Subject: Machine to put contacts and board locks into a USB connector

We build connector assembly lines, about twelve a year, and each needs one automatic, reel-fed terminal insertion machine.

The housing is glass-filled PBT, 8 mm wide, 10 mm deep and 4.8 mm high. Five contacts at 0.8 mm pitch enter from one face, and two board locks 6 mm apart from the opposite face. Slots open to a mouth 0.78 mm wide and 1.0 mm high. Finished contacts stand 1.5 mm proud. No terminal needs more than 30 N.

Contacts and locks come as phosphor bronze strip, 0.3 mm thick and 11 mm wide, at 4 mm pitch with 2 mm pilot holes. Terminals are 0.6 mm wide, joined by 3 mm webs. Strip is wound with interleaf paper, 20 mm wide. Our plater's winder takes reels of 600 mm diameter, 40 mm over the flanges; supply five with each machine. One person must be able to change any of them.

We need a finished connector at least every 10 seconds, over two shifts. Every connector is to be tested for opens, shorts and insulation, and bad ones kept apart. Our feeder brings housings singly at one end, 709 mm above the floor; good parts leave at the other.

The machine may take up 3.0 m length, 0.8 m depth with doors shut and 2.75 m height, and weigh 900 kg. We level the floor under it. The hall is dry and clean. Supply is 230 V single phase, 1.5 kW, and air at 0.5 MPa. Electrics follow EN 60204-1. We provide the guards; your machine must join our stop circuit.

We assume that you have the usual special-machine shop: machining, grinding, sheet metal, welding and printing, with outside heat treatment, casting, moulding and coating, and trade suppliers for drives, pneumatics and controls.

**Design reasoning**

**A 0.6 mm terminal and a 0.78 mm mouth**

The mouth leaves 0.09 mm of sideways error on each side. That decides how housings travel. If they pushed each other along, about 44 would stand between stations 355 mm apart, and 0.01 mm on each would already add up to 0.44 mm. So every housing needs its own location.

A dial would give that. But a traversing contact head takes about 320 mm of width and a fixed lock head about 230, so three and two of them need a circle of (3 x 320 + 2 x 230) / pi = 450 mm. With heads some 200 mm deep on both sides, that is 850 mm, against 800 mm allowed. I choose a straight track with a walking beam: a rake rises 10 mm, carries all housings on by 72 mm, holds them while the tools work, then drops and returns.

The rake is 3 mm wear plate of 450 HB, 2114 mm long. A plate that arrives hard needs no quench, which would warp so slender a piece. Its pockets are ground from one datum, 0.05 mm longer than a housing. The error sum is 0.025 for the pocket, 0.02 for its pitch, 0.02 beside the terminal in its jaw, 0.013 for half a motor step and 0.02 for play in the fork that drives the rake: 0.098 mm. That misses the 0.09 mm, so the fork must be shimmed free of play.

**How many insertion stations**

I allow 0.3 s to feed, 0.6 s to cut and 1.4 s to insert and return, so 2.3 s a contact, plus 3.9 s for loading and transfer. One station would take 5 x 2.3 + 3.9 = 15.4 s. Two would take 10.8 s, which is too long. Three, placing two, two and one, take 8.5 s. The locks get two fixed stations on the other side of the track.

Contact stations must step between slots. Each rides on two 12 mm ball rails and a 14 x 5 ball screw. A 200-step motor moves it 0.025 mm a step. The motor can give 4 N m, which would put 2 pi x 0.9 x 4 / 0.005 = 4.5 kN on one of the screw's two small bearings. I set the driver to 1 A. At 600 rpm I count on 0.6 N m, which gives 680 N and 50 mm/s; a 20 kg table on ball rails needs a few tens of newtons.

**Cutting and pushing**

All five heads share one tooling set. A sprung pawl advances the strip, a pilot pin draws it home, and a punch removes the web between two terminals. A flat punch would shear 2 x 3 x 0.3 = 1.8 mm², about 810 N at 450 N/mm². A 32 mm cylinder gives 0.5 x pi x 32² / 4 = 402 N. Raking the edge by 10 degrees brings the cut down to about 230 N.

The terminal then lies in a ground pocket of a jaw, which carries it into the housing. The other main forces at 0.5 MPa are:

- Contact inserter: 402 N for one 30 N terminal.
- Seater, two 10 mm pistons: 79 N for two contacts, 60 N.
- Depth setter: 402 N for five contacts, 150 N.
- Lock inserter, 50 mm bore: 982 N, far more than 30 N. The surplus ends on a stop block on the station's own plate, not on the track.
- Beam lift, three 16 mm cylinders: 302 N for about 4 kg.
- Transfer, 50 mm bore: 982 N for the rake and its drive.

The contacts go home in stages. The jaw leaves their tails 8.6 mm from the housing's centre line, the seater 7.0 and the setter 6.5. The housing's face is at 5.0 when centred, which leaves the 1.5 mm asked, but the setter pushes it 0.1 mm on to the front wall.

Strip guides, dies, jaws, punches and track walls are O1, milled soft, hardened and ground where they guide or cut. Glass-filled housings and two shifts would soon wear soft walls. So the inlet guide and the blocks at both ends of the track are of hardened O1 too. The covers are cut from 450 HB plate like the rake, since a quench would warp strips 3 mm thick and up to 862 mm long. The chutes are hard-anodised aluminium; these will wear first. Most brackets and tool posts are milled aluminium or mild steel; at twelve machines a year I see no case for patterns or moulds.

**Five reels above a narrow cabinet**

Five 600 mm reels side by side fill 3.0 m before any gap. I hang three on a tall gantry at the rear and two on a short one in front, facing each other in two planes. Slotted aluminium extrusion lets each reel be shifted along its rail.

The interleaf paper has to be wound up anyway, so a geared motor on each paper spool pulls the paper and thereby turns the reel. Driving the reel itself would need a second motor. The rear motors give 8 N m, or 229 N on the 70 mm core, so a disc spring lets the spool slip at about 1.1 N m, 31 N. Felt drag on the reel is at most 0.5 N m, or 10 N at the 50 mm core radius. The front motors give 1 N m, 29 N at the core. At the rim of a full spool, 100 mm out, the pull falls to 11 N at the rear and 10 N in front. That barely matches the felt on an almost empty reel, so the felt must be thinner to drag less, and it has to be tested. A sensor under each slack loop starts the spool.

**Frame, decks and supply**

The cabinet is welded from 40 x 40 x 4 tube, 2500 x 700 x 600 mm. On it lie two ground 20 mm decks, 137 kg each before holes. Decks of 30 mm would add 137 kg and bring the estimate to 887 kg, with only 13 kg left under the limit. Dowelled tie plates join them.

Air and electrics sit on opposite faces of two backplates. Hoses drop through grommets; those of the moving tables hang in free loops to oval slots. The spool motors' leads lie in the gantry slots. The stop button, the doors' reed contacts and the line's stops act on one safety relay, which drops the contactor, the air and the switched 24 V.

Bought parts are cylinders, ball guides, screws, motors, valves, sensors, tester and controls.

**Building and servicing it**

The frame is welded and painted, then the decks go on, followed by risers, beam and track walls. Screw drives hang under the decks. Station columns and lock heads are built on the bench and set down; strip guides, feeders and the contact inserters' cylinders follow. Gantries, spools and reels come next, then controls, piping and doors. Tool beds are skimmed and lock spacers ground at fitting to bring each jaw level with its slot. Lock plates also slide 0.3 mm either way.

**Check against the brief**

- Length 3.0 m: met, 2669 mm. The transfer cylinder overhangs the cabinet by 169 mm.
- Depth 0.8 m: met, 720 mm over the door pulls, doors shut.
- Height 2.75 m: met, 2492 mm at the top reel.
- Mass 900 kg: estimated at 750 kg; to be weighed.
- 10 s cycle: 8.5 s by sum; to be tested, since valve delays are only allowed for.
- Terminal force of 30 N: met on the inserters and the depth setter. To be tested on the seater, whose 79 N against 60 N is before the friction of its seals.
- Contacts 1.5 mm proud: missed as drawn, 6.5 - 4.9 = 1.6 mm, as the housing has 0.1 mm play on each side. The setter punch's nose must be 0.1 mm longer; to be tested.
- Testing and rejects: two test nests, then an ejector and a separate chute; to be proved with bad samples.
- Housing feed at 709 mm: met; the way's floor is at 620 + 89. Good parts leave by the chute at the other end.
- Reels, 600 x 40 mm, five: met.
- Reel change by one person: not shown for the front two; met for the rear ones, but for the top reel, whose centre is 2.19 m up, only from a platform. We supply a railed one on braked wheels with the machine, to stand in front only during a change, as a fixed one would overrun the 0.8 m depth; the line's guards must open wide enough for it. The platform isn't in the model yet. Its floor is at 0.7 m, which brings the reel's centre to 2.19 - 0.7 = 1.49 m above it. Its rails, 1.1 m high, end at 1.8 m, below the reel's lower edge at 2.19 - 0.3 = 1.89 m, and the reel hangs 0.29 m in from the cabinet's front edge. A reel weighs about 9 kg. The middle one also needs a hex key, the others only a thumb screw. The middle one and the lower front one must be threaded out from between the gantries. The front two come off towards the rear edge, 0.46 m away; lifting 9 kg at that reach has to be tried before release, and needs a swing arm if it's too far.
- 230 V, 1.5 kW: met. Supplies of 600 W and five motors at 0.3 A, 345 VA, come to under 1 kVA before losses.
- Air at 0.5 MPa: met, but to be tested on the seater; all cylinder forces above use it, before losses in the valves. The seater needs 0.5 x 60 / 79 = 0.38 MPa before friction, so its pressure under load has to be measured.
- Two-shift wear: to be tested, above all on the covers and the chutes.
- EN 60204-1 and the line's stop circuit: provided for; to be tested on the first machine.

Three further weak spots remain. Even with the fork shimmed, the aim has 0.01 mm in hand before screw backlash and switch scatter; if these measure more, it takes a preloaded ball nut and a finer home switch. The traverses have no encoder, so a lost step shows only at the tester; their steppers and drivers must be changed for ones with encoders. And the one stop button can't be reached from the rear, so the line needs another there, to which the buyer has yet to agree. The operator box faces the front edge, 120 mm from its post: that puts the button 120 - 60 = 60 mm in, where facing the rear edge would put it 520 mm in. The line's guards must leave it within reach.

design.py (build123d, millimetres) builds the pieces and their assembly, and ends with product, the parts list, where each made piece names the folder of its shop programs. Its other words: bodies: what moves as one, the first standing still; joins: how the copies of a body hold; joints: a tree, each at 0 in the pose drawn; stops: copies that meet at the end of a range; loops: pins that close a linkage; couples: gears, screws, belts and cables; springs: their two ends; cables: drawn only; order: each copy with the way it comes from, and how far; show: about six seconds of the product at work; along: threaded on before the wire is fixed; yearly: how many are made in a year; spec: the ratings, loads, sizes and flows of such a product; drives: what moves each axis; tools: tool points with their payload. Part 1 of 5:

FILE: design.py
"""Reel-fed terminal insertion machine for a five-contact USB connector.

Housings step from right to left along one track. Three traversing stations behind it insert the
contacts, two fixed stations in front insert the board locks; tester, press and ejector follow.
It has no guards and no bowl feeder of its own: the line that it stands in must give it both.
Set screws, and the screws of all that moves, go in with medium threadlocker.
"""

import math
from collections import defaultdict, namedtuple
from contextlib import contextmanager

from build123d import *


UP, DOWN, RIGHT, LEFT, BACK, FRONT = (0, 0, 1), (0, 0, -1), (1, 0, 0), (-1, 0, 0), (0, 1, 0), (0, -1, 0)
CAP, BUTTON, SUNK, GRUB, DOWEL = "ISO4762", "ISO7380", "ISO10642", "ISO4026", "ISO2338"

# The room that a piece takes in its unit.
Span = namedtuple("Span", "x0 x1 y0 y1 z0 z1")
# Like screws or dowels: they bear at the seats, point along way, and reach their thread after grip.
Screws = namedtuple("Screws", "d length grip way seats kind", defaults=[CAP])
# A non-rotating air cylinder with a tool plate: its rods as (x, d), the spacing and size of mounting and tool screws.
Guided = namedtuple("Guided", "bore stroke wide thick length rods pitch screw tool_pitch tool_screw")
# A carriage of a ball guide, with the spacing of its screws along and across the rail.
Carriage = namedtuple("Carriage", "name length holes")


def grid(xs, ys, zs):
    """Every point of the given coordinates; a single number stands for itself."""
    xs, ys, zs = (v if isinstance(v, (tuple, list)) else (v,) for v in (xs, ys, zs))
    return [(x, y, z) for x in xs for y in ys for z in zs]


def pair(spacing, middle=0):
    return (middle - spacing / 2, middle + spacing / 2)


def circle(d, count, z, start=0):
    turns = [math.radians(start + 360 * k / count) for k in range(count)]
    return [(d / 2 * math.cos(a), d / 2 * math.sin(a), z) for a in turns]


def aim(point, way, across=None):
    """The place at point whose z lies along way and whose x lies along across."""
    way = Vector(way)
    return Plane(Vector(point), across or (RIGHT if abs(way.X) < 1e-6 else BACK if abs(way.Y) < 1e-6 else UP), way).location


def carried(screws, *places):
    """The same pattern at each of these places."""
    way = (places[0] * Pos(screws.way)).position - places[0].position
    return screws._replace(way=tuple(way), seats=[tuple((p * Pos(s)).position) for p in places for s in screws.seats])


def origin(span):
    """A piece's own origin: the middle of its underside."""
    return Pos((span.x0 + span.x1) / 2, (span.y0 + span.y1) / 2, span.z0)


# ---------------------------------------------------------------- Standard sizes
PITCH = {3: 0.5, 4: 0.7, 5: 0.8, 6: 1, 8: 1.25}
CLEARANCE = {3: 3.4, 4: 4.5, 5: 5.5, 6: 6.6, 8: 9}
COUNTERBORE = {3: 6.2, 4: 7.8, 5: 9.5, 6: 11, 8: 14}
CAP_HEAD = {3: 5.5, 4: 7, 5: 8.5, 6: 10, 8: 13}
HEX_KEY = {3: 2.5, 4: 3, 5: 4, 6: 5, 8: 6}
SUNK_HEAD = 2.24  # x d, ISO 10642
NUTS = {4: (7, 3.2), 6: (10, 5.2), 8: (13, 4), 16: (22, 5)}  # across flats and height
THUMB_SCREW = [(8, -16, 0), (30, 0, 6)]  # DIN 653 M8 x 16
DOWEL_D, DOWEL_L = 5, 16
RIVET_NUT_D, RIVET_NUT_HEAD, RIVET_NUT_L, RIVET_NUT_THREAD = 11, 12.5, 15, 9  # M8, small countersunk head
LEAD_IN, DOWEL_PLAY, DOWEL_SLOT, BARB = 0.5, 0.02, 6.5, 0.5
QUENCH_R = 0.5  # the cutters leave it in the inside corners of walls, end blocks, guides and punches that are hardened
BEARING_6905, BEARING_6000, BEARING_628 = (25, 42, 9, 30.5), (10, 26, 8, 15.1), (8, 24, 8, 13)  # bore, outside, width, inner ring
JOURNAL, JOURNAL_GRIP, SEAT_GRIP = 25.01, 0.004, 0.02  # journals are k5, on the spindles and on the ball screw; housings are N7
SEAT_6905 = BEARING_6905[1] - SEAT_GRIP
CIRCLIP_GROOVE, CIRCLIP_T, CIRCLIP_D = 23.9, 1.2, 30  # DIN 471 for a 25 shaft
BORE_CIRCLIP, BORE_GROOVE_W = (36.3, 44.5, 1.75), 1.85  # DIN 472 for a 42 bore, as it lies in its groove
RAIL_W, RAIL_H, RAIL_PITCH, RAIL_END = 12, 8, 25, 10  # MGN12 rail
CARRIAGE_W, CARRIAGE_H, CARRIAGE_THREAD = 27, 13, 3
MGN12C, MGN12H = Carriage("Carriage", 34.7, (15, 20)), Carriage("Long carriage", 45.4, (20, 20))


def rail_holes(length):
    return [RAIL_END - length / 2 + k * RAIL_PITCH for k in range((length - 2 * RAIL_END) // RAIL_PITCH + 1)]


def rail_screws(length, *places):
    return carried(Screws(3, 10, 3.5, DOWN, grid(rail_holes(length), 0, 3.5)), *places)


def carriage_screws(length, *places, diagonal=False, size=MGN12C):
    grip = length - CARRIAGE_THREAD
    seats = grid(*map(pair, size.holes), CARRIAGE_H + grip)
    return carried(Screws(3, length, grip, DOWN, seats[::3] if diagonal else seats), *places)


def dowels(points):
    """Pins that are pressed half way into a plate at these points of its top."""
    return Screws(DOWEL_D, DOWEL_L, DOWEL_L / 2, DOWN, [(x, y, z + DOWEL_L / 2) for x, y, z in points], DOWEL)


# Air cylinders: front face at z = 0, rod along +z.
AIR_MPA = 0.5
PLATE_GAP, PLATE_FACE, TOOL_THREAD, FITTING_D, FITTING_L = 5, 13, 7.5, 8, 6
SWITCH_GROOVE = (3.5, 3)  # width and depth; two divide a side of the barrel in three
CYL_16X5 = Guided(16, 5, 32, 20, 45, ((0, 6), (7.5, 4)), 25, 4, 18, 3)
CYL_16X10 = CYL_16X5._replace(stroke=10, length=50)
CYL_16X50 = CYL_16X5._replace(stroke=50, length=90)
CYL_TWIN = Guided(10, 20, 42, 17, 66, ((-9, 6), (9, 6)), 34, 3, 32, 3)
CYL_32X10 = Guided(32, 10, 40, 62, 62, ((0, 12), (13, 8)), 48, 6, 26, 4)
LIFT_BODY, LIFT_STROKE, LIFT_ROD_END, LIFT_PITCH = (32, 20, 40), 10, 9, 25
CUT_BODY, CUT_STROKE, CUT_ROD_END, CUT_ROD_THREAD, CUT_HOLES = (40, 44, 43), 10, 9, 12, (24, 6)
INSERT_BODY, CONTACT_STROKE, INSERT_ROD_END, INSERT_HOLES = (62, 40, 102), 60, 7, (48, 11)
LOCK_BODY, LOCK_STROKE, LOCK_ROD_END, LOCK_HOLES = (64, 64, 70), 30, 16, 50
PUSH_HEAD, PUSH_TUBE, PUSH_LENGTH, PUSH_STROKE, PUSH_OUT, PUSH_ROD, PUSH_ROD_END = 64, 55, 208, 75, 25, 20, 11
PUSH_BANDS = ((32, 4), (51, 15))  # the bands of its reed switches: distance from the rear end, width


def body_screws(cyl, place):
    return carried(Screws(cyl.screw, 25, cyl.thick, FRONT, grid(pair(cyl.pitch), cyl.thick / 2, -cyl.length / 2)), place)


def tool_screws(cyl, place, length, grip):
    return carried(Screws(cyl.tool_screw, length, grip, DOWN, grid(pair(cyl.tool_pitch), 0, PLATE_FACE + grip)), place)


def end_ports(length):
    """Mouths of the two hose fittings and the switch socket on a cylinder's rear face."""
    return grid((-10, 10, 0), 0, -length - FITTING_L)


def side_ports(wide, length):
    """The same on its +x side."""
    return [(wide / 2 + FITTING_L, y, z) for y, z in ((-5, -9), (5, 9 - length), (0, -length / 2))]


CUT_PORTS = [(-x, y, z) for x, y, z in side_ports(CUT_BODY[0], CUT_BODY[2])]
LIFT_PORTS = [(LIFT_BODY[0] / 2 + 2, y, z) for y, z in ((-4.5, -8), (4.5, -8), (0, -19))]
PROBE_PORTS = grid((-8, 8, 0), 0, -52)
LOCK_PORTS = grid(-12, LOCK_BODY[1] / 2 + 5, (-24, -58, -41))
PUSH_PORTS = grid(0, -PUSH_HEAD / 2 - FITTING_L, (-16, -48, -32))

# ---------------------------------------------------------------- Cabinet
CAB_L, CAB_D, CAB_H, TUBE = 2500, 700, 600, 40
TUBE_WALL, TUBE_R = 4, 2
BAY_L, BAY_D, BAY_H = (CAB_L - 3 * TUBE) // 2, CAB_D - 2 * TUBE, CAB_H - 2 * TUBE
BAY_X, POST_X, RAIL_Y = pair(BAY_L + TUBE), (*pair(CAB_L - TUBE), 0), pair(CAB_D - TUBE)
DECK_T = 20  # ground on both faces and shimmed level on the frame; the seats of rails, risers and bases stay bare
DECK_Z = CAB_H + DECK_T
LEFT_DECK = Span(-CAB_L / 2, 0, -CAB_D / 2, CAB_D / 2, CAB_H, DECK_Z)
RIGHT_DECK = LEFT_DECK._replace(x0=0, x1=CAB_L / 2)
DECK_SCREW_X, DECK_SCREW_Y = (*pair(2100), *pair(500)), pair(465)
DECK_SCREWS = Screws(8, 35, DECK_T, DOWN, grid(DECK_SCREW_X, RAIL_Y, DECK_Z) + grid(POST_X[:2], DECK_SCREW_Y, DECK_Z), SUNK)
TIE_PLATE = Span(-38, 38, -33, 33, 0, 12)
TIE_PLACES = [Pos(0, y, DECK_Z) for y in pair(546)]
TIE_SCREWS = Screws(6, 16, 5, DOWN, grid(pair(44), pair(36), 5))
TIE_DOWELS = dowels(grid((*pair(24), *pair(60)), 0, 0))
PANEL_T = 2
VENT_L, VENT_W, VENT_COLUMNS, VENT_PITCH, VENT_ROWS, VENT_DROP = 108, 14, 296, 30, 8, 38
FLOOR_T = 3
INLET_D, MAINS_INLET, AIR_INLET, DRAIN_OUTLET = 16.2, (230, 80), (-270, 80), (-230, 80)  # y and z in the right end
DOOR_W, DOOR_H, DOOR_T, DOOR_LIP, DOOR_NOTCH, DOOR_GAP = 590, 516, 1.5, 20, 4, 4
DOOR_PIVOT, PIVOT_THREAD, PIVOT_HOLE = 11, 4, 5.3
DOOR_AJAR, DOOR_OPEN = 6, 107
DOOR_SHIM = (BAY_H - DOOR_H) / 2
DOOR_PULL = Span(529, 557, -62, 62, -10, 0)
PULL_NECK = 14
PULL_SCREWS = Screws(3, 5, DOOR_T, DOWN, grid(543, pair(96), DOOR_T), BUTTON)
CATCH = Span(-35, 35, DOOR_LIP + 1, 38, -14, 0)
MAGNETS = [Span(*pair(24, x), DOOR_T, CATCH.y0, CATCH.z0, -6) for x in pair(42)]
CATCH_SCREWS = Screws(4, 20, 14, UP, grid(pair(54), 29, CATCH.z0))

# ---------------------------------------------------------------- Gantries
PROFILE, PROFILE_R, PROFILE_BORE, CORNER_VOID = 40, 2, 6.8, 5  # slot 8 extrusion
T_SLOT = [(4.1, -1), (4.1, 4.3), (10, 4.3), (10, 7.5), (5.3, 12.2)]  # half width and depth
CENTRE_VOID = [(7, 17.5), (7, 11), (10, 8)]
T_NUT, T_NUT_L = [(7.5, 4.3), (7.5, 7.5), (4.8, 10.3)], 18
TALL_POST, TALL_RAIL, TALL_X, TALL_Y, TALL_RAIL_Z = 1670, 1150, 550, 55, (2250, 1910, 1465)
SHORT_POST, SHORT_RAIL, SHORT_X, SHORT_Y, SHORT_RAIL_Z = 1020, 980, -182, -230, (1600, 1130)
TALL_POST_X, SHORT_POST_X = pair(TALL_RAIL + 2 * PROFILE, TALL_X), pair(SHORT_RAIL + PROFILE, SHORT_X)
RAIL_THREAD, JOINT_GRIP = 27, 27  # the screws' heads bear on the core next to the rail
TALL_JOINTS = Screws(8, 50, JOINT_GRIP, RIGHT, grid(PROFILE - JOINT_GRIP, 0, [z - DECK_Z for mid in TALL_RAIL_Z for z in pair(PROFILE, mid)]))
SHORT_JOINTS = Screws(8, 50, JOINT_GRIP, RIGHT, grid(PROFILE / 2 - JOINT_GRIP, 0, [z - DECK_Z for z in (*pair(PROFILE, SHORT_RAIL_Z[0]), SHORT_RAIL_Z[1])]))
FOOT_LEG, FOOT_W, FOOT_T, FOOT_RIB, FOOT_HOLE = 40, 38, 6, 4, 24
FOOT_DECK_SCREW = Screws(8, 16, FOOT_T, DOWN, [(FOOT_HOLE, 0, FOOT_T)])
FOOT_POST_SCREW = Screws(8, 16, FOOT_T, LEFT, [(FOOT_T, 0, FOOT_HOLE)])
TALL_FEET = [Pos(x, TALL_Y, DECK_Z) * Rot(Z=a) * Pos(PROFILE / 2, 0) for post in TALL_POST_X for x in pair(PROFILE, post) for a in (90, 270)]
SHORT_FEET = [Pos(x, SHORT_Y, DECK_Z) * Rot(Z=a) * Pos(PROFILE / 2, 0) for x, out in zip(SHORT_POST_X, (180, 0)) for a in (90, 270, out)]


def on_tall(x, z):
    return aim((x, TALL_Y - PROFILE / 2, z), FRONT, RIGHT)


def on_short(x, z):
    return aim((x, SHORT_Y + PROFILE / 2, z), BACK, LEFT)


# ---------------------------------------------------------------- Reels: z along the axle from the rail's face, y up
REEL_DROP = 38
REELS = {
    "top": on_tall(807, TALL_RAIL_Z[0] - PROFILE / 2 - REEL_DROP),
    "middle": on_tall(369, TALL_RAIL_Z[2] - PROFILE / 2 - REEL_DROP),
    "right": on_tall(1068, TALL_RAIL_Z[2] - PROFILE / 2 - REEL_DROP),
    "left": on_short(-482, SHORT_RAIL_Z[0] + PROFILE / 2 - REEL_DROP),
    "low": on_short(79, SHORT_RAIL_Z[1] - REEL_DROP),
}
REEL_TURN = {"top": 16, "middle": 166, "right": 7, "left": 0, "low": 0}
REEL_D, REEL_W, REEL_BACK = 600, 40, 56
FLANGE_T = 10  # the strip is wound between two flanges
REEL_HOLE_D, REEL_HOLE_CIRCLE, REEL_SLOT_L, REEL_SLOT_W, REEL_SLOT_CIRCLE = 90, 400, 112, 26, 356
ARROW_DEPTH, ARROW_R = 3, 1.7
STRAIGHT_ARROW = [(62, -9), (62, 9), (-42, 9), (-42, 23), (-64, 0), (-42, -23), (-42, -9)]
STRAIGHT_ARROW_AT = Rot(Z=-27) * Pos(0, -247)
CURVED_ARROW = [(-120, -209), (-5, -250), (165, -201), (158, -191), (192, -189), (177, -218), (169, -206), (-5, -267), (-127, -227)]
REEL_BLOCK = Span(-30, 30, -18, 57, 0, 20)
REEL_BLOCK_SCREWS = Screws(8, 20, 10, DOWN, grid(pair(36), REEL_DROP, 10))
AXLE_SCREW = Screws(8, 20, 7, UP, [(0, 0, 9)])
AXLE_SPIGOT = 20
# Turned pieces: (diameter, from z, to z) of each step.
# A hub turns on the fixed axle, kept by a circlip on each side of its bearings. The wound reel slips on its arbor and over its drive pin, and a thumb screw holds it
REEL_BEARING_Z, ARBOR_D, ARBOR_END = 28, 25, REEL_BACK + REEL_W - 0.5
FELT, FELT_SQUEEZE = (44, 50, 3), 0.5  # soft wool felt; drags with 0.5 N m at most
DRAG_PLATE = (AXLE_SPIGOT + 2 * LEAD_IN, FELT[1], 2)  # carries the felt, and goes on after the hub's circlip
FELT_Z = REEL_BLOCK.z1 + DRAG_PLATE[2]
HUB_Z = FELT_Z + FELT[2] - FELT_SQUEEZE
AXLE = [(19.97, 16, FELT_Z), (29, FELT_Z, REEL_BEARING_Z), (JOURNAL, REEL_BEARING_Z, 46), (CIRCLIP_GROOVE, 46, 47.3), (JOURNAL, 47.3, 49.5)]
HUB, HUB_BORE = [(52, HUB_Z, REEL_BACK), (ARBOR_D, REEL_BACK, ARBOR_END)], [(SEAT_6905, HUB_Z, 46), (40, 46, 48), (26, 48, 50)]
HUB_GROOVE = (BORE_CIRCLIP[1], REEL_BEARING_Z - BORE_GROOVE_W, REEL_BEARING_Z)
DRIVE_PIN, DRIVE_NOTCH = dowels([(0, 17, REEL_BACK)]), 5.5
REEL_CORE, REEL_CORE_BORE = [(100, 65, 87)], [(ARBOR_D + 0.2, 65, 87)]
CORE_RECESS, REEL_EYE = (100.2, 1), ARBOR_D + 0.4
HUB_CIRCLE = 58
FLANGE_SCREWS = Screws(5, 12, 4, DOWN, circle(HUB_CIRCLE, 4, 5))
COIL, COIL_Z = (REEL_CORE[0][0], 232, REEL_W - 2 * FLANGE_T), REEL_BACK + FLANGE_T  # as wide as its paper
HOOK = Span(-2.5, 2.5, -51, -42, *REEL_CORE[0][1:])  # the strip's folded end is tucked into this slot of the core
BOSS = [(ARBOR_D, ARBOR_END, 126)]  # carries the middle reel's collar, and comes off with it
BOSS_SCREW = Screws(8, 30, 18, DOWN, [(0, 0, ARBOR_END + 18)])

# ---------------------------------------------------------------- Paper spools, in the same frame
Gearmotor = namedtuple("Gearmotor", "frame circle head length")
MOTOR_25W, MOTOR_6W = Gearmotor(80, 94, 62, 142), Gearmotor(70, 82, 62, 140)
MOTOR_GAP, MOTOR_SHAFT, MOTOR_FLAT = 1, (10, 32), 4


def spool_drop(motor):
    return PROFILE + MOTOR_GAP + motor.frame / 2


def spool_plate(motor):
    return Span(-40, 40, -41, spool_drop(motor) + 36, 0, 10)


def spool_plate_screws(motor):
    return Screws(8, 20, 10, DOWN, grid(pair(40), pair(PROFILE, spool_drop(motor)), 10))


def gearmotor_screws(motor):
    return Screws(5, 70, motor.head, UP, circle(motor.circle, 4, -motor.head, 45))


TALL_SPOOLS = {
    "top": on_tall(147, TALL_RAIL_Z[0] - spool_drop(MOTOR_25W)),
    "middle": on_tall(413, TALL_RAIL_Z[1] - spool_drop(MOTOR_25W)),
    "right": on_tall(1013, TALL_RAIL_Z[1] - spool_drop(MOTOR_25W)),
}
SHORT_SPOOLS = {"left": on_short(-54, SHORT_RAIL_Z[0] - spool_drop(MOTOR_6W)), "low": on_short(256, SHORT_RAIL_Z[0] - spool_drop(MOTOR_6W))}
HOUSING_PILOT = 48
HOUSING, HOUSING_BORE = [(47.96, 7, 10), (76, 10, 18), (54, 18, 52)], [(SEAT_6905, 7, 21), (38, 21, 43), (SEAT_6905, 43, 52)]
HOUSING_SCREWS = Screws(4, 16, 8, DOWN, circle(64, 4, 18))
SPOOL_D, SPOOL_T, SPOOL_EYE, PAPER_PLAY = 200, 4, 25.2, 1
SPOOL_GAP = COIL_Z - PAPER_PLAY, COIL_Z + COIL[2] + PAPER_PLAY
SPOOL_Z, SPOOL_FACE = (SPOOL_GAP[0] - SPOOL_T, SPOOL_GAP[1]), SPOOL_GAP[1] + SPOOL_T
# Slip clutch: a disc spring presses the loose spool against its collar. It slips at about 1.1 N m, 31 N on the paper
CLUTCH_SPRING, CLUTCH_GAP, CLUTCH_PRESS = (25.5, 41.5, 0.5), 0.8, 0.2
SPINDLE_FOOT = [(JOURNAL, 7, 10.7), (CIRCLIP_GROOVE, 10.7, 12), (JOURNAL, 12, 52), (30, 52, 53)]
SPINDLE = [*SPINDLE_FOOT, (50, 53, SPOOL_Z[0] - CLUTCH_GAP), (ARBOR_D, SPOOL_Z[0] - CLUTCH_GAP, 130), (14, 130, 144)]
# The spool that faces the middle reel leaves it room to come off: a thumb screw clamps it, and its torque motor limits the pull
SHORT_SPINDLE = [*SPINDLE_FOOT, (50, 53, SPOOL_Z[0]), (ARBOR_D, SPOOL_Z[0], SPOOL_FACE - 0.5)]
WINDS = {label: 1 if label == "low" else -1 for label in REELS}  # that spool winds anticlockwise, so that the paper's pull tightens its screw
SPINDLE_BORE, SHAFT_FLAT, SPINDLE_FLAT, KEY_HOLE = (10.02, 27), 11.5, (106, 120), 6
SPINDLE_GRUB = Screws(5, 8, 0, BACK, [(0, -MOTOR_FLAT - 8, 27)], GRUB)
SPOOL_CORE, SPOOL_CORE_BORE = [(70, *SPOOL_GAP)], [(ARBOR_D + 0.1, *SPOOL_GAP)]
COLLAR, COLLAR_BORE = [(80, 0, 12), (50, 12, 32)], [(ARBOR_D + 0.05, 0, 32)]
COLLAR_GRUB = Screws(6, 12, 0, BACK, [(0, -SHAFT_FLAT - 12, 22)], GRUB)
BOSS_FLAT = pair(10, REEL_BACK + REEL_W + COLLAR_GRUB.seats[0][2])

# ---------------------------------------------------------------- Track: y from the line of the housings, z from the deck
TRACK_Y = -90
TRACK = Pos(0, TRACK_Y, DECK_Z)
NEST_PITCH, LOAD_NEST, NEST_COUNT = 72, 1060, 30
NESTS = [LOAD_NEST - k * NEST_PITCH for k in range(NEST_COUNT)]
WORK, CONTACT_PITCH, LOCK_SPAN = (8, 10, 4.8), 0.8, 6  # connector housing
WORK_CHAMFER, SLOT_H, SLOT_MOUTH = 0.5, 0.4, (0.78, 1, 0.6)  # each slot has a funnel at both ends: width, height, depth
SECTION_L = 200
SECTION_X = [910 - k * SECTION_L for k in range(10)]
LIFT_X = SECTION_X[1], SECTION_X[4], SECTION_X[8]
TRACK_FRONT, TRACK_REAR, GROOVE, FINGER_SLOT, FLOOR_Z, ROOF_Z = -16, 34, 5.1, 3, 89, 94
RISER = Span(-SECTION_L / 2, SECTION_L / 2, TRACK_FRONT, TRACK_REAR, 0, 50)
CHANNEL = RISER._replace(y0=-6, y1=24, z0=44, z1=84)
WALL_KEY = CHANNEL._replace(y0=-7.5, y1=25.5, z1=52)  # sets the groove's width
HOUSING_WAY = RISER._replace(y0=-GROOVE, y1=GROOVE, z0=FLOOR_Z, z1=ROOF_Z)
LIFT_WINDOW = Span(-27, 50, 7, 30, 0, WALL_KEY.z1)
TAIL_WAY, TAIL_Z = 9, 91.5  # room beside the groove for the tails of contacts and locks
RISER_SCREWS = Screws(6, 45, 36, DOWN, grid(pair(170), 9, 36))
RISER_DOWELS = dowels(grid(pair(130), 0, 0))  # line the sections up
GROOVE_LEAD = (2, 0.3)  # length and depth of the lead-in where housings enter a wall
FRONT_WALL = RISER._replace(y1=-FINGER_SLOT, z0=RISER.z1, z1=ROOF_Z)
REAR_WALL = FRONT_WALL._replace(y0=FINGER_SLOT, y1=TRACK_REAR)
LOW_WALL_Z, RIB_Z, RIB_W, GATE_W = 88, 90, 1.5, 9.2
BLOW_HOLE_D, BLOW_HOLES = 5, grid(pair(136), TRACK_FRONT, 62)  # for blowing chips out of the channel
COVER_T = 3
WALL_SCREW_X, WALL_SCREW_Y = pair(160), {-1: -11, 1: 29}
HIGH_SCREWS = {side: Screws(4, 55, 47, DOWN, grid(WALL_SCREW_X, y, ROOF_Z + COVER_T)) for side, y in WALL_SCREW_Y.items()}
LOW_SCREWS = {side: Screws(4, 40, 32, DOWN, grid(WALL_SCREW_X, y, 82)) for side, y in WALL_SCREW_Y.items()}
ENTRY_BLOCK = Span(1010, 1067, -20, TRACK_REAR, 0, ROOF_Z)
ENTRY_REBATE = ENTRY_BLOCK._replace(x1=1025, y1=-10)
ENTRY_LEAD = 1  # lifts the nose of a housing that has crossed the finger slot
EXIT_BLOCK = Span(-1052, -990, TRACK_FRONT, TRACK_REAR, 0, ROOF_Z)
ENTRY_DOWELS, EXIT_DOWELS = (dowels([(span.x0 + 10, -2, 0), (span.x1 - 10, 26, 0)]) for span in (ENTRY_BLOCK, EXIT_BLOCK))
ENTRY_COVER = Span(810, ENTRY_BLOCK.x1, TRACK_FRONT, 4.6, ROOF_Z, ROOF_Z + COVER_T)
CONTACT_COVER = ENTRY_COVER._replace(x0=10, x1=ENTRY_COVER.x0)
SETTER_COVER = ENTRY_COVER._replace(x0=-190, x1=CONTACT_COVER.x0)
LOCK_COVER = ENTRY_COVER._replace(x0=EXIT_BLOCK.x0, x1=SETTER_COVER.x0, y0=-4.6, y1=TRACK_REAR)
COVER_END_SCREWS = Screws(4, 10, COVER_T, DOWN, [(1045, WALL_SCREW_Y[-1], ENTRY_COVER.z1), (-1015, WALL_SCREW_Y[1], ENTRY_COVER.z1)])
CHUTE_L, CHUTE_W, CHUTE_H, CHUTE_SLOPE, CHUTE_GROOVE = 198, 40, 98, 5, (20, 10)
CHUTE_AT = Pos(EXIT_BLOCK.x0, 0, CHUTE_H) * Rot(Y=-CHUTE_SLOPE)


def from_below(d, xs, ys):
    """Screws that come up through the deck."""
    return Screws(d, 30, DECK_T, UP, grid(xs, ys, -DECK_T))


ENTRY_SCREWS, EXIT_SCREWS, CHUTE_SCREWS = from_below(6, (1025, 1052), 12), from_below(6, (-1037, -1005), 12), from_below(6, (-1190, -1080), 4)

# Walking beam inside the track
LIFT_BAR = Span(-790, 810, 15, 23, 49, 69)
LIFT_Y, LIFT_HOLE, LIFT_HOLE_D, RAKE_RAIL_Z, RAKE_RAIL = 19, 35, 18, 59, 120
LIFT_PLACES = [Pos(x, LIFT_Y, LIFT_BODY[2]) for x in LIFT_X]
LIFT_SCREWS = carried(Screws(4, 50, LIFT_BODY[2], DOWN, grid(pair(LIFT_PITCH), 0, 0)), *LIFT_PLACES)
# The bar is guided by three pillars in ball bushings; it floats on its piston rods under shoulder screws.
LIFT_BAR_SEATS, LIFT_FLOAT = grid(LIFT_X, LIFT_Y, LIFT_BAR.z0), 0.1
PILLAR_X, PILLAR_D, PILLAR_L, BUSHING = -50, 10, 45, (10.04, 19, 29)  # LM10UU
PILLAR_SCREWS = Screws(4, 30, LIFT_BAR.z1 - LIFT_BAR.z0, DOWN, grid([x + PILLAR_X for x in LIFT_X], LIFT_Y, LIFT_BAR.z1))
RAKE_RAILS = [aim((x - 12.5, LIFT_BAR.y0, RAKE_RAIL_Z), FRONT) for x in LIFT_X]
RAKE_CARRIAGES = [aim((x, LIFT_BAR.y0, RAKE_RAIL_Z), FRONT) for x in LIFT_X]
RAKE_SCREWS = carriage_screws(6, *RAKE_CARRIAGES, diagonal=True)
ADVANCE = PUSH_STROKE - PUSH_OUT
TRANSFER = (ADVANCE - NEST_PITCH, ADVANCE)  # a collar on the rod ends the return stroke after one pitch
POCKET_L, POCKET_LEAD = WORK[0] + 0.05, (1, 2.5)  # ground flanks; their 22 degree lead-ins centre a housing as the rake rises
FINGER_W, FINGER_X = 6, [x + POCKET_L / 2 + ADVANCE for x in NESTS[1:]]
RAKE = Span(FINGER_X[-1], 1140, -1, 2, 45, 83.5)
RAKE_BACK, RAKE_TAIL, RAKE_BELLY = 78, 68, (-925, 970)
PUSH_Y = (RAKE.y0 + RAKE.y1) / 2  # the pusher works in the plane of the rake
PUSH_AT = aim((1211, PUSH_Y, 84), LEFT, DOWN)
STROKE_COLLAR = (PUSH_ROD, 32, 14)  # DIN 705 A 20
STROKE_GRUB = Screws(6, 8, 0, RIGHT, [(-PUSH_ROD / 2 - 8, 0, STROKE_COLLAR[2] / 2)], GRUB)
FORK_W, FORK_T, FORK_PLAY = 14.4, 8, 0.02
DRIVE_BLOCK = Span(1118, 1156, -14, 20, 58, 96)
COUPLING_WAY = DRIVE_BLOCK._replace(x0=RAKE.x1, x1=DRIVE_BLOCK.x1 - FORK_T, y1=12.5)
DRIVE_BLOCK_SCREWS = Screws(5, 12, 3, BACK, grid((1124, 1134), RAKE.y0, 73))
PUSH_MOUNT = Span(1186, 1274, *pair(PUSH_HEAD, PUSH_Y), 0, 52)  # slides in its screw holes to bring the pockets to the nests
PUSH_MOUNT_STEP = PUSH_MOUNT._replace(x1=1204, z0=20)
PUSH_MOUNT_SCREWS = Screws(8, 35, 20, DOWN, grid(1195, pair(46, PUSH_Y), 20))
PUSH_HEAD_SCREWS = Screws(8, 50, 40, UP, grid(1243, pair(44, PUSH_Y), 12))

# ---------------------------------------------------------------- Tooling head, alike on all five stations
# x from the terminal, the strip arriving from -x; y away from the track
TOOL_Z, STRIP_Z, STRIP_Y, PILOT_Y, STRIP_PLAY = 48, 44, (-2.5, 8.5), 7, 0.1
STRIP_T, STRIP_PITCH, TERMINAL_W, WEB_W, PILOT_D = 0.3, 4, 0.6, 3, 2  # a web with a pilot hole joins the tails of the pointed terminals
DIE_CLEARANCE, JAW_DROP = 0.03, 0.05  # the jaw's floor lies below the die's, so that the strip steps down on to it
SLOT_Z = TOOL_Z + STRIP_Z - JAW_DROP + STRIP_T / 2  # the middle of a terminal and of its slot, from the deck
CONTACT_X, CONTACT_NESTS, LOCK_X = (872, 517, 162), (NESTS[2], NESTS[7], NESTS[12]), (NESTS[18] + LOCK_SPAN / 2, NESTS[23] - LOCK_SPAN / 2)
CONTACT_HEADS = {f"contact {k}": TRACK * Pos(x, CONTACT_STROKE, TOOL_Z) for k, x in enumerate(CONTACT_X, 1)}
LOCK_HEADS = {f"lock {k}": TRACK * Pos(x, -LOCK_STROKE, TOOL_Z) * Rot(Z=180) for k, x in enumerate(LOCK_X, 1)}
STAND = Span(-160, -8, -13, 58, 0, 37)
STOP_LUG = Span(-60, -50, 34, 48, STAND.z1, 54)
STAND_PLAN = [(STAND.x0, STAND.y0), (STAND.x1, STAND.y0), (STAND.x1, 26), (STOP_LUG.x1, 26, 9), (STOP_LUG.x1, STOP_LUG.y1),
              (-105, STOP_LUG.y1, 9), (-105, STAND.y1), (STAND.x0, STAND.y1)]
STAND_DOWELS = dowels(grid((-135, -40), 5, 0))
STAND_SCREWS = Screws(5, 30, 20, DOWN, grid((-120, -26), 5, 20))
GUIDE = Span(STAND.x0, -19, STAND.y0, 23, 34, STRIP_Z + STRIP_T + STRIP_PLAY)
PAWL_GROOVE = Span(-80, -58, PILOT_Y - 1.2, PILOT_Y + 1.2, STRIP_Z - 0.5, GUIDE.z1)
FINGER_GROOVE = PAWL_GROOVE._replace(x0=-32, x1=-22, z0=STRIP_Z - 0.1)  # its floor keeps the end of the non-return finger level with the strip
STRIP_WAY = Span(STAND.x0, 0, STRIP_Y[0] - STRIP_PLAY, STRIP_Y[1] + STRIP_PLAY, STRIP_Z, GUIDE.z1)
# The die is lined up with the punch by the pilot pin. Its cheek keeps the jaw out from under the punch, and its anvil bears the jaw in the cut.
DIE = GUIDE._replace(x0=GUIDE.x1, x1=6, y1=20.5)
DIE_EDGE, DIE_CHEEK, ANVIL_Y = TERMINAL_W / 2 - STRIP_PITCH, -TERMINAL_W / 2 - DIE_CLEARANCE, 13.5
DIE_PLAN = [(DIE.x0, DIE.y0), (DIE_EDGE, DIE.y0), (DIE_EDGE, ANVIL_Y, 2.2), (DIE.x1, ANVIL_Y), (DIE.x1, DIE.y1), (DIE.x0, DIE.y1)]
DIE_SCREWS = Screws(3, 12, 7, DOWN, grid(-13, (-8, 15), 41))
PILOT_XY = (-1.5 * STRIP_PITCH, PILOT_Y)
STRIP_COVER = GUIDE._replace(x1=-4.5, z0=GUIDE.z1, z1=GUIDE.z1 + COVER_T)
PILOT_NOTCH, KEY_WAY, STRIP_LEAD, COVER_MOUTH = 2.4, 4.5, 15, 2  # the strip meets cover and pad at 15 degrees
COVER_SLOTS, COVER_SLOT_W = ((-67, 18), (-28, 16)), 4
LEAF_T, LEAF_R, LEAF_BEND, LEAF_ROOT, LEAF_FINGER, LEAF_FINGER_W = 0.3, 1.5, 35, -30.3, 6.2, 0.8
LEAF_FREE = 3  # the finger is bent so much further than it sits; the leaf slides on its screws to set it 0.1 behind a hole's edge
LEAF_ARM = PILOT_Y + LEAF_FINGER_W / 2
LEAF_PLAN = [(-58, -12), (-22, -12), (-22, -4), (-37, -4), (-37, LEAF_ARM), (-43, LEAF_ARM), (-43, -4), (-48, -4), (-48, 9), (-58, 9)]
GUIDE_SCREWS = Screws(4, 55, STRIP_COVER.z1, DOWN, [(-130, -8, STRIP_COVER.z1), (-110, 18, STRIP_COVER.z1)])
LEAF_SCREWS = Screws(4, 55, STRIP_COVER.z1 + LEAF_T, DOWN, grid((-52, -28), -8, STRIP_COVER.z1 + LEAF_T))
PAD_AT, PAD_D, PAD_H, PAD_HOLE = (-53, 5.5, STRIP_Z), 6, 3.5, 6.3
PAD_SIDE = [(PAD_D / 2 - LEAD_IN / math.tan(math.radians(STRIP_LEAD)), 0), (PAD_D / 2, LEAD_IN), (PAD_D / 2, PAD_H - LEAD_IN), (PAD_D / 2 - LEAD_IN, PAD_H)]
SENSOR_XY, SENSOR_L = (-15, PILOT_Y), 24
# The slack loop from the reel sags over a sensor before the guide's mouth; when the feed draws it up, the paper spool runs.
LOOP_SENSOR_AT = aim((-220, PILOT_Y, 38), DOWN)
LOOP_SIDE, LOOP_W, LOOP_T = [(STAND.x0, 4), (STAND.x0, 30), (-227, 30)], 24, 3
LOOP_SCREWS = Screws(4, 10, LOOP_T, RIGHT, grid(STAND.x0 - LOOP_T, pair(12, PILOT_Y), 11))
FEED_AT = aim((-105, 41, STAND.z1 + CYL_16X5.thick / 2), RIGHT, BACK)
CARRIER = Span(-92, -70, 5, 56, 39, 76)
FEED_STROKE = 4.8  # the stop screw leaves the strip 0.1 short; the pilot pin draws it home
FEED_STOP = Screws(4, 25, 0, LEFT, [(CARRIER.x1 + FEED_STROKE + 25, FEED_AT.position.Y, FEED_AT.position.Z)])
PAWL = Span(-91, -66, PILOT_Y - 0.5, PILOT_Y + 5.3, PAWL_GROOVE.z0, 68.5)
PAWL_PIVOT, PAWL_EYE, PAWL_LIFT = (-86, PAWL.y1 + 0.1, 57), 4.2, 5
CARRIER_STEPS = [CARRIER._replace(y1=PAWL_PIVOT[1], z1=70), CARRIER._replace(y1=26, z1=53), CARRIER._replace(y0=34, z0=56)]
CARRIER_SCREWS = tool_screws(CYL_16X5, FEED_AT, 25, 18.5)
PAWL_SIDE = [(-91, 52, 2), (-76, 52, 3.5), (-67, PAWL.z0), (-66, PAWL.z0), (-66, PAWL.z1), (-72, PAWL.z1), (-72, 62, 2.2), (-91, 62, 2)]
PAWL_RELIEF = PAWL._replace(y0=PILOT_Y + 0.5, z1=50)
PAWL_SPRING_AT, PAWL_SPRING_D, PAWL_SPRING_WIRE, PAWL_SPRING_L, PAWL_SPRING_FREE = (-77, (PAWL.y0 + PAWL.y1) / 2, 60), 3, 0.3, 12, 15
SPRING_GRUB = Screws(4, 4, 0, DOWN, [(*PAWL_SPRING_AT[:2], CARRIER.z1)], GRUB)
SLIDE_X = 15
SLIDE = Span(2, 28, 42, 81, CARRIAGE_H, 41)  # its top is ground at fitting until the jaw just clears the anvil
SLIDE_CARRIAGE = aim((SLIDE_X, 63, 0), UP, BACK)
SLIDE_SCREWS = carriage_screws(20, SLIDE_CARRIAGE, size=MGN12H)
SLIDE_REBATES = [SLIDE._replace(x1=8.5, z0=30), SLIDE._replace(x0=21.5, z0=30)]
JAW_WAY = DIE._replace(x0=DIE_CHEEK, z0=SLIDE.z1 - DIE_CLEARANCE)
WHEEL_RELIEF = JAW_WAY._replace(x1=DIE_CHEEK + 2.5, z0=JAW_WAY.z0 - 0.5)
JAW_GRIP, JAW_LEAD, JAW_BEVEL = 0.1, 0.3, 35
JAW = Span(-TERMINAL_W / 2, 16, STRIP_Y[1] - WEB_W, SLIDE.y1, SLIDE.z1, STRIP_Z - JAW_DROP + STRIP_T - JAW_GRIP)
JAW_POCKET = JAW._replace(x1=TERMINAL_W / 2 + 0.02, y1=STRIP_Y[1] + STRIP_PLAY, z0=STRIP_Z - JAW_DROP)  # its side aims the terminal, its back pushes it
JAW_RUN_OUT = JAW_POCKET._replace(x1=JAW.x1, y0=JAW_POCKET.y1 - 1)
JAW_RELIEF = JAW._replace(y1=7.5, z1=RIB_Z - TOOL_Z + 0.5)
JAW_SCREWS = Screws(3, 10, JAW.z1 - JAW.z0, DOWN, grid(12, (47, 76), JAW.z1), BUTTON)
JAW_CLAMP = JAW._replace(x0=JAW.x0 + 0.05, y1=21.5, z0=JAW.z1, z1=JAW.z1 + 1)
CLAMP_ROOT, CLAMP_SCREWS = 9, Screws(3, 4, 1, DOWN, grid(12.5, (11.5, 18), JAW_CLAMP.z1), BUTTON)
DRIVE_SCREWS = Screws(4, 16, FORK_T, FRONT, grid(pair(10, SLIDE_X), SLIDE.y1 + FORK_T, 19))
BLADE_PAST, BLADE_RAKE = 2.5, 10  # the raked edge parts both ends of a web with 230 N; the cylinder gives 400
BLADE = Span(DIE_EDGE + DIE_CLEARANCE, DIE_CHEEK, 5, 11, STRIP_Z - BLADE_PAST + CUT_STROKE, 60)
PUNCH = BLADE._replace(x0=-9, y0=-7, z1=84)
PUNCH_SCREWS = Screws(4, 16, PUNCH.x1 - PUNCH.x0, RIGHT, grid(PUNCH.x0, -1.5, (66, 78)))
PILOT_SHANK = (3, 18)  # shut in between a shoulder in the punch and the ram
PILOT_L, PILOT_NOSE = 34.5, 1.5  # it is in its hole 1 mm before the blade meets the strip
CUT_AXIS, CUT_RAIL = (8, 5), 70


def cutter_screws(place):
    return carried(Screws(4, 12, 7, BACK, grid(pair(CUT_HOLES[0]), -CUT_BODY[1] / 2 - 7, -CUT_HOLES[1])), place)


# ---------------------------------------------------------------- Contact station, in the head's frame
TRAVERSE, TRAVERSE_RAIL, TRAVERSE_Y = (-20, 50), 245, (40, 155)
TRAVERSE_RAILS = [Pos(3.5, y, -TOOL_Z) for y in TRAVERSE_Y]
TRAVERSE_CARRIAGES = [Pos(p) for p in grid((-80, 56), TRAVERSE_Y, -TOOL_Z)]
BASE = Span(-165, 86, -24, 185, CARRIAGE_H - TOOL_Z, -20)
BASE_SCREWS = carriage_screws(12, *TRAVERSE_CARRIAGES, diagonal=True)
UPRIGHT = Span(30, 42, -38, BASE.y1, BASE.z1, 207)
UPRIGHT_SIDE = [(BASE.y0, BASE.z1), (BASE.y1, BASE.z1), (BASE.y1, 132), (30, 132, 9), (30, UPRIGHT.z1), (UPRIGHT.y0, UPRIGHT.z1), (UPRIGHT.y0, 52), (BASE.y0, 52, 7)]
UPRIGHT_SCREWS = Screws(6, 20, 8, UP, grid(36, (5, 80, 130), -28))
GUSSET = Span(UPRIGHT.x1, BASE.x1, -22, -10, BASE.z1, 132)
GUSSET_SIDE = [(GUSSET.x0, GUSSET.z0), (GUSSET.x1, GUSSET.z0), (GUSSET.x1, 58), (58, GUSSET.z1), (GUSSET.x0, GUSSET.z1)]
GUSSET_PLACES = [Pos(0, 0), Pos(0, 192)]
GUSSET_FOOT_SCREW = Screws(6, 20, 8, UP, [(72, -16, -28)])
GUSSET_SIDE_SCREW = Screws(6, 16, 5, RIGHT, [(37, -16, 66)])
CHEEK = Span(8, UPRIGHT.x0, UPRIGHT.y0, -26, 52, 205)
CHEEK_SCREWS = Screws(4, 16, 7, LEFT, grid(37, -32, (80, 180)))
BED = Span(BASE.x0, UPRIGHT.x0, -22, 102, BASE.z1, 0)  # skimmed at fitting to bring the jaw level with the housing's slots
BED_SCREWS = Screws(6, 20, 12, DOWN, [(-140, 78, -8), (-45, 60, -8)])
SCRAP_AT, SCRAP_D, SCRAP_WALL, SCRAP_L = (-3, PILOT_Y, -77), 8, 0.5, 110
SCRAP_GRUB = Screws(4, 8, 0, BACK, [(SCRAP_AT[0], SCRAP_AT[1] - SCRAP_D / 2 - 8, -6)], GRUB)
CONTACT_RAIL, CONTACT_RAIL_AT = 120, aim((SLIDE_X, 40, 0), UP, BACK)
INSERT_AT = aim((UPRIGHT.x0 - INSERT_BODY[1] / 2, 104, 95), FRONT, UP)
DRIVE_ARM = Span(-2, 28, SLIDE.y1, 93, 14, 108)
DRIVE_ARM_RECESS = DRIVE_ARM._replace(y1=DRIVE_ARM.y1 - FORK_T, z0=80)
SENSOR_ARM = Span(-20, -10, 3, 160, 64, 126)  # ends short of the punch's screws
SENSOR_ARM_SIDE = [(SENSOR_ARM.y0, 64), (160, 64), (160, 78), (123, 78, 4.5), (123, 126), (107, 126), (107, 78, 4.5), (SENSOR_ARM.y0, 78)]
CONTACT_SENSOR_AT = Pos(*SENSOR_XY, 56)
INSERT_SCREWS = carried(Screws(6, 60, 50, FRONT, grid(pair(INSERT_HOLES[0]), 30, -INSERT_HOLES[1])), INSERT_AT)
CONTACT_RAM = Span(-7, UPRIGHT.x0 - CARRIAGE_H, -10, 20, 60, 176)
CONTACT_CUT_RAIL = aim((UPRIGHT.x0, CUT_AXIS[1], 95), LEFT, UP)
CONTACT_CUT_CARRIAGE = Pos(0, 0, 10) * CONTACT_CUT_RAIL
CONTACT_CUT_AT = aim((*CUT_AXIS, CONTACT_RAM.z1 + CUT_ROD_END), DOWN, FRONT)
SEATER_X = -2 * NEST_PITCH
SEATER_POST = Span(*pair(CYL_TWIN.wide, SEATER_X), 106, 156, BASE.z1, 64)
SEATER_POST_SCREWS = Screws(6, 20, 8, UP, grid(SEATER_X, (118, 144), -28))
SEATER_AT = aim((SEATER_X, 90, SEATER_POST.z1 + CYL_TWIN.thick / 2), FRONT)
SEATER_ARM, SEATER_BEAM, TOOL_T = Span(*pair(42, SEATER_X), -15, 77, 66, 79), pair(16, SEATER_X), 8
SEATER_ARM_SCREWS = tool_screws(CYL_TWIN, SEATER_AT, 12, TOOL_T)
SEATER_PUNCH = Span(*SEATER_BEAM, -21, SEATER_ARM.y0, 43, SEATER_ARM.z1)
SEATER_NOSE = Span(*pair(WORK[0], SEATER_X), -33, SEATER_PUNCH.y0, 43, 45.5)
SEATER_PUNCH_SCREWS = Screws(3, 12, 6, BACK, grid(pair(8, SEATER_X), SEATER_PUNCH.y0, 72.5))
HOSE_SLOT, HOSE_SLOT_R = Span(-216, -146, 233, 259, -TOOL_Z - DECK_T, -TOOL_Z), 12
SCRAP_SLOT = HOSE_SLOT._replace(x0=-32, x1=56, y0=PILOT_Y - 8, y1=PILOT_Y + 8)
NUT_SLOT = HOSE_SLOT._replace(x0=-53, x1=38, y0=69, y1=121)  # its end stops the nut bracket 1 short of the home switch

# Its ball screw drive under the deck
SCREW_Y, SCREW_Z, SCREW_LEAD = 95, -118, 5
SCREW_AXIS = aim((0, SCREW_Y, SCREW_Z), RIGHT, BACK)
STEPPER, STEPPER_L, STEPPER_HOLES, STEPPER_PILOT, STEPPER_SHAFT, STEPPER_EAR = 86, 98, 69.6, 73, (14, 32), 10  # NEMA 34
MOTOR_BRACKET = Span(-175, -163, *pair(90, SCREW_Y), SCREW_Z - 45, HOSE_SLOT.z0)
STEPPER_SCREWS = Screws(5, 20, STEPPER_EAR, RIGHT, grid(MOTOR_BRACKET.x0 - STEPPER_EAR, pair(STEPPER_HOLES, SCREW_Y), pair(STEPPER_HOLES, SCREW_Z)))
NEAR_BLOCK = Span(-104, -88, *pair(50, SCREW_Y), SCREW_Z - 25, HOSE_SLOT.z0)
FAR_BLOCK = NEAR_BLOCK._replace(x0=55, x1=71)
HANGER_SCREWS = {span: Screws(6, 30, DECK_T, DOWN, grid((span.x0 + span.x1) / 2, (span.y0 + 9, span.y1 - 9), -TOOL_Z), kind)
                 for span, kind in ((NEAR_BLOCK, SUNK), (FAR_BLOCK, CAP))}  # the far block slides up to take out the end play
HANGER_SCREWS[MOTOR_BRACKET] = Screws(5, 30, DECK_T, DOWN, grid(-169, pair(52, SCREW_Y), -TOOL_Z))
NEAR_BEARING_X, FAR_BEARING_X = NEAR_BLOCK.x1 - 8, FAR_BLOCK.x0
BALL_SCREW = [(BEARING_6000[0] + JOURNAL_GRIP, -138, NEAR_BLOCK.x1), (14, NEAR_BLOCK.x1, 53), (12, 53, FAR_BLOCK.x0), (BEARING_628[0] + JOURNAL_GRIP, FAR_BLOCK.x0, 65)]
COUPLING, COUPLING_BORE = [(30, -158, -146), (26, -146, -135), (30, -135, -123)], [(14.02, -158, -141), (10.02, -141, -123)]
STEPPER_FLAT, SCREW_FLAT = 6, 4.5
COUPLING_GRUBS = Screws(5, 8, 0, LEFT, [(STEPPER_FLAT + 8, 0, -152), (SCREW_FLAT + 8, 0, -129)], GRUB)
NUT_BRACKET = Span(-32, -18, *pair(44, SCREW_Y), SCREW_Z - 25, BASE.z0)

NUT_BRACKET_SCREWS = Screws(6, 20, 8, DOWN, grid(-25, pair(24, SCREW_Y), BASE.z0 + 8))
BALL_NUT, BALL_NUT_SEAT, BALL_NUT_FLATS = [(48, -42, NUT_BRACKET.x0), (27.96, NUT_BRACKET.x0, 0)], 28.5, 40  # the nut finds the screw's axis before its flange is tightened
BALL_NUT_SCREWS = Screws(5, 20, 10, UP, circle(38, 4, -42, 45))
HOME_AT, HOME_L = aim((-54, SCREW_Y, SCREW_Z + 32), LEFT, BACK), 58

# ---------------------------------------------------------------- Board lock station, in the head's frame
LOCK_BASE = Span(-173, 58, 20, 170, -TOOL_Z, -33)
LOCK_BASE_SCREWS = Screws(8, 20, 6, DOWN, grid((-140, 25), 92, -42))
LOCK_BASE_DOWELS = dowels(grid((-115, 0), 92, -TOOL_Z))
SPACER = Span(-173, 56, 40, 60, LOCK_BASE.z1, -12)  # ground at fitting to bring the jaw level with the housing's slots
SPACER_PLACES = [Pos(0, 0), Pos(0, 82)]
LOCK_PLATE = Span(-175, 57, -13, 215, SPACER.z1, 0)  # slides 0.3 either way on its screws to meet its slot
SPACER_SCREWS = Screws(6, 35, 26, DOWN, grid((-165, 48), 50, -7))
SIDE_STRIP = Span(43, 53, LOCK_PLATE.y0, 138, 0, 18)  # shields the rail; a key reaches the plate's screws through it
SIDE_STRIP_SCREWS = Screws(4, 20, 13, DOWN, grid(48, (10, 100), 13))
LOCK_HOSE_HOLE, HOSE_HOLE_D = (-52, 92), 28
BRACKET = Span(-27, 57, 143, 155, 0, 74)
BRACKET_SCREWS = Screws(6, 16, 5, UP, grid(pair(26, SLIDE_X), 149, -5))
LOCK_AT, BRACKET_EYE = aim((SLIDE_X, BRACKET.y1, 36), FRONT, RIGHT), 28
LOCK_SCREWS = carried(Screws(6, 70, 62, UP, grid(pair(LOCK_HOLES), pair(LOCK_HOLES), -62)), LOCK_AT)
RIB = Span(BRACKET.x0, -19, BRACKET.y1, LOCK_PLATE.y1, 0, BRACKET.z1)
RIB_SIDE = [(RIB.y0, 0), (RIB.y1, 0), (RIB.y1, 42), (163, RIB.z1), (RIB.y0, RIB.z1)]
RIB_PLACES = [Pos(0, 0), Pos(76, 0)]
RIB_FOOT_SCREW = Screws(4, 20, 12, UP, [(-23, 200, LOCK_PLATE.z0)])
RIB_SIDE_SCREW = Screws(4, 20, 12, BACK, [(-23, BRACKET.y0, 48)])
LOCK_RAIL, LOCK_RAIL_AT = 95, aim((SLIDE_X, 50, 0), UP, BACK)
STOP_BLOCK = Span(*pair(32, SLIDE_X), LOCK_PLATE.y0, 1, 0, 33)  # takes the cylinder's 980 N within the station
STOP_BLOCK_SCREWS = Screws(6, 25, 12, UP, grid(pair(18, SLIDE_X), -6, LOCK_PLATE.z0))
LOCK_STOP = Screws(4, 16, 7, BACK, [(SLIDE_X, STOP_BLOCK.y1 + LOCK_STROKE + 4, 28)])
DRIVE_PLATE = Span(2, 28, SLIDE.y1, 94, 14, 50)
FLOATING_JOINT = [(31, LOCK_ROD_END, 46), (22, 46, 61), (14, 61, 73)]
PORTAL = Span(-15, 42, 27, 39, 0, 131)
PORTAL_FACE = [(-15, 0), (-3, 0), (-3, 48, 3.5), (31, 48, 3.5), (31, 0), (42, 0), (42, 52), (31, 62, 7), (31, PORTAL.z1), (-15, PORTAL.z1)]
PORTAL_SCREWS = Screws(5, 16, 6, UP, grid((-9, 36.5), 33, -6))
LOCK_RAM = Span(CONTACT_RAM.x0, 23, PUNCH.y0, PORTAL.y0 - CARRIAGE_H, 60, 110)
LOCK_CUT_RAIL = aim((CUT_AXIS[0], PORTAL.y0, 83), FRONT, UP)
LOCK_SENSOR_AT = Pos(*SENSOR_XY, STRIP_COVER.z0 + 0.5)
LOCK_CUT_CARRIAGE = Pos(0, 0, 14) * LOCK_CUT_RAIL
LOCK_CUT_AT = aim((*CUT_AXIS, LOCK_RAM.z1 + CUT_ROD_END), DOWN, RIGHT)

# ---------------------------------------------------------------- Small units, in the track's frame
NOSE_Z, NECK_R = (FLOOR_Z + 0.5, ROOF_Z - 0.5), 2.8
INLET_POST = Span(1032, 1072, 38, 64, 0, 76)
INLET = Span(1028, 1080, TRACK_REAR, 66, INLET_POST.z1, ROOF_Z)
INLET_SCREWS = Screws(4, 20, 13, DOWN, grid(1041, (44, 58), 89))
LOAD_SENSOR_AT = Pos(LOAD_NEST, 0, ROOF_Z + 0.3)
LOADER_POST = Span(*pair(34, LOAD_NEST), 167, 201, 0, 88)
LOADER_AT = aim((LOAD_NEST, 139, LOADER_POST.z1 + CYL_16X50.thick / 2), FRONT)
LOADER_TOOL = Span(*pair(30, LOAD_NEST), 118, 126, NOSE_Z[0], 106)
LOADER_NOSE = Span(*pair(7, LOAD_NEST), GROOVE + CYL_16X50.stroke, LOADER_TOOL.y0, *NOSE_Z)
SETTER_POST = Span(-150, -110, 95, 162, 0, 131)
SETTER_SEAT = SETTER_POST._replace(y1=147, z0=69)
SETTER_AT = aim((-130, 85, 100), FRONT)
SETTER_SCREWS = carried(Screws(6, 20, 8, UP, grid(0, pair(CYL_32X10.pitch), -CYL_32X10.length - 8)), SETTER_AT)
SETTER_WINDOW = 34
SETTER_TOOL = Span(NESTS[17] - 4, -112, 64, 72, 91, 109)
SETTER_NOSE = Span(*pair(8, NESTS[17]), 16.5, SETTER_TOOL.y0, 91, 95)
TEST_NESTS = NESTS[25], NESTS[26]
TEST_X = sum(TEST_NESTS) / 2
TEST_COLUMN = Span(*pair(46, TEST_X), 36, 51, 0, 185)
CLAMP_AT = aim((TEST_X, TEST_COLUMN.y0 - CYL_16X10.thick / 2, 148), DOWN)
CLAMP = Span(*pair(52, TEST_X), -5, 35, 120, 135)
CLAMP_BAR = Span(*pair(78, TEST_X), -5, 5, 112, 124)
OVERTRAVEL = 0.5  # clamp and press meet the housing before their stroke ends
TOE, TOE_Z, TOE_WINDOW = 6, FLOOR_Z + WORK[2] + CYL_16X10.stroke - OVERTRAVEL, 8
PROBE_STAND = Span(TEST_X - 28, TEST_X + 72, -68, -20, 0, 62)
PROBE_STAND_REBATE = PROBE_STAND._replace(x0=TEST_X + 8, x1=TEST_X + 26, y1=-58)
PROBE_RAIL, PROBE_RAIL_AT = 45, aim((TEST_X, -43, PROBE_STAND.z1), UP, BACK)
PROBE_CARRIAGE = Pos(0, -5) * PROBE_RAIL_AT
PROBE_HOLDER = Span(*pair(88, TEST_X), -63, -33, PROBE_STAND.z1 + CARRIAGE_H, 100)
PROBE_HOLDER_SCREWS = carriage_screws(20, PROBE_CARRIAGE, diagonal=True)
PROBE, PROBE_PIN = Span(-5, 5, PROBE_HOLDER.y0, -19, FLOOR_Z, FLOOR_Z + 6), (0.3, 5.5)
PROBE_PLACES = [Pos(x, 0) for x in TEST_NESTS]
PROBE_SCREWS = Screws(3, 12, 6, DOWN, grid(0, (-56, -40), PROBE.z1))
PROBE_SEATS = [PROBE_HOLDER._replace(x0=TEST_NESTS[0] + PROBE.x0, z0=PROBE.z0), PROBE_HOLDER._replace(x1=TEST_NESTS[1] + PROBE.x1, z0=PROBE.z0)]
PROBE_BODY, PROBE_STROKE, PROBE_ROD_END = (24, 15, 46), 10, 47
PROBE_POST = Span(*pair(24, TEST_X), -155, -115, 0, 74)
PROBE_AT = aim((TEST_X, PROBE_HOLDER.y0 - PROBE_ROD_END, PROBE_POST.z1 + PROBE_BODY[1] / 2), BACK, LEFT)
PROBE_HOLES = Screws(3, 20, PROBE_BODY[1], FRONT, grid(pair(17), PROBE_BODY[1] / 2, -PROBE_BODY[2] / 2))
PRESS_NEST, PRESS_X = NESTS[27], -896
PRESS_PLATE = Span(*pair(100, PRESS_X), -36, -24, 0, 180)
PRESS_STEADY = Span(*pair(76, PRESS_X), PRESS_PLATE.y1, TRACK_FRONT, 70, LOW_WALL_Z)
STEADY_SCREWS = Screws(6, 12, 5, BACK, grid(pair(52, PRESS_X), -29, 79))
PRESS_AT = aim((PRESS_X, PRESS_PLATE.y1 + CYL_16X10.thick / 2, 148), DOWN, LEFT)
PRESS_TOOL = Span(*pair(30, PRESS_X), -23, TOE / 2, 120, 135)
PRESS_NOSE = Span(*pair(TOE, PRESS_NEST), *pair(TOE), TOE_Z, PRESS_TOOL.z0)
REJECT_NEST = NESTS[28]
GATE_WAY = Span(*pair(GATE_W, REJECT_NEST - SECTION_X[-1]), TRACK_FRONT, TRACK_REAR, FLOOR_Z, ROOF_Z)  # through both walls of the last section
REJECT_CHUTE = Span(-978, -947, -46, TRACK_FRONT, 0, 86)
REJECT_WAY, REJECT_HOLE = Span(-968, -950, -36, TRACK_FRONT, -DECK_T, REJECT_CHUTE.z1), 22
REJECT_SCREWS = from_below(4, (-972, -953), -41)
EJECTOR_POST = Span(*pair(CYL_TWIN.wide, -945), 92, 132, 0, 89)
EJECTOR_AT = aim((-945, 79, EJECTOR_POST.z1 + CYL_TWIN.thick / 2), FRONT)
EJECTOR_TOOL = Span(EJECTOR_POST.x0, EJECTOR_POST.x1, 58, 66, NOSE_Z[0], 106)
EJECTOR_NOSE = Span(*pair(7, REJECT_NEST), 6, EJECTOR_TOOL.y0, *NOSE_Z)
GATE_X = -1040  # finished connectors push each other down the chute; the gate holds their row while the beam rests
GATE_POST = Span(*pair(34, -1010), 77, 111, 0, 88)
GATE_AT = aim((-1010, 69, GATE_POST.z1 + CYL_16X10.thick / 2), FRONT)
GATE_TOOL = Span(GATE_X - 7, -995, 48, 56, NOSE_Z[0], 106)
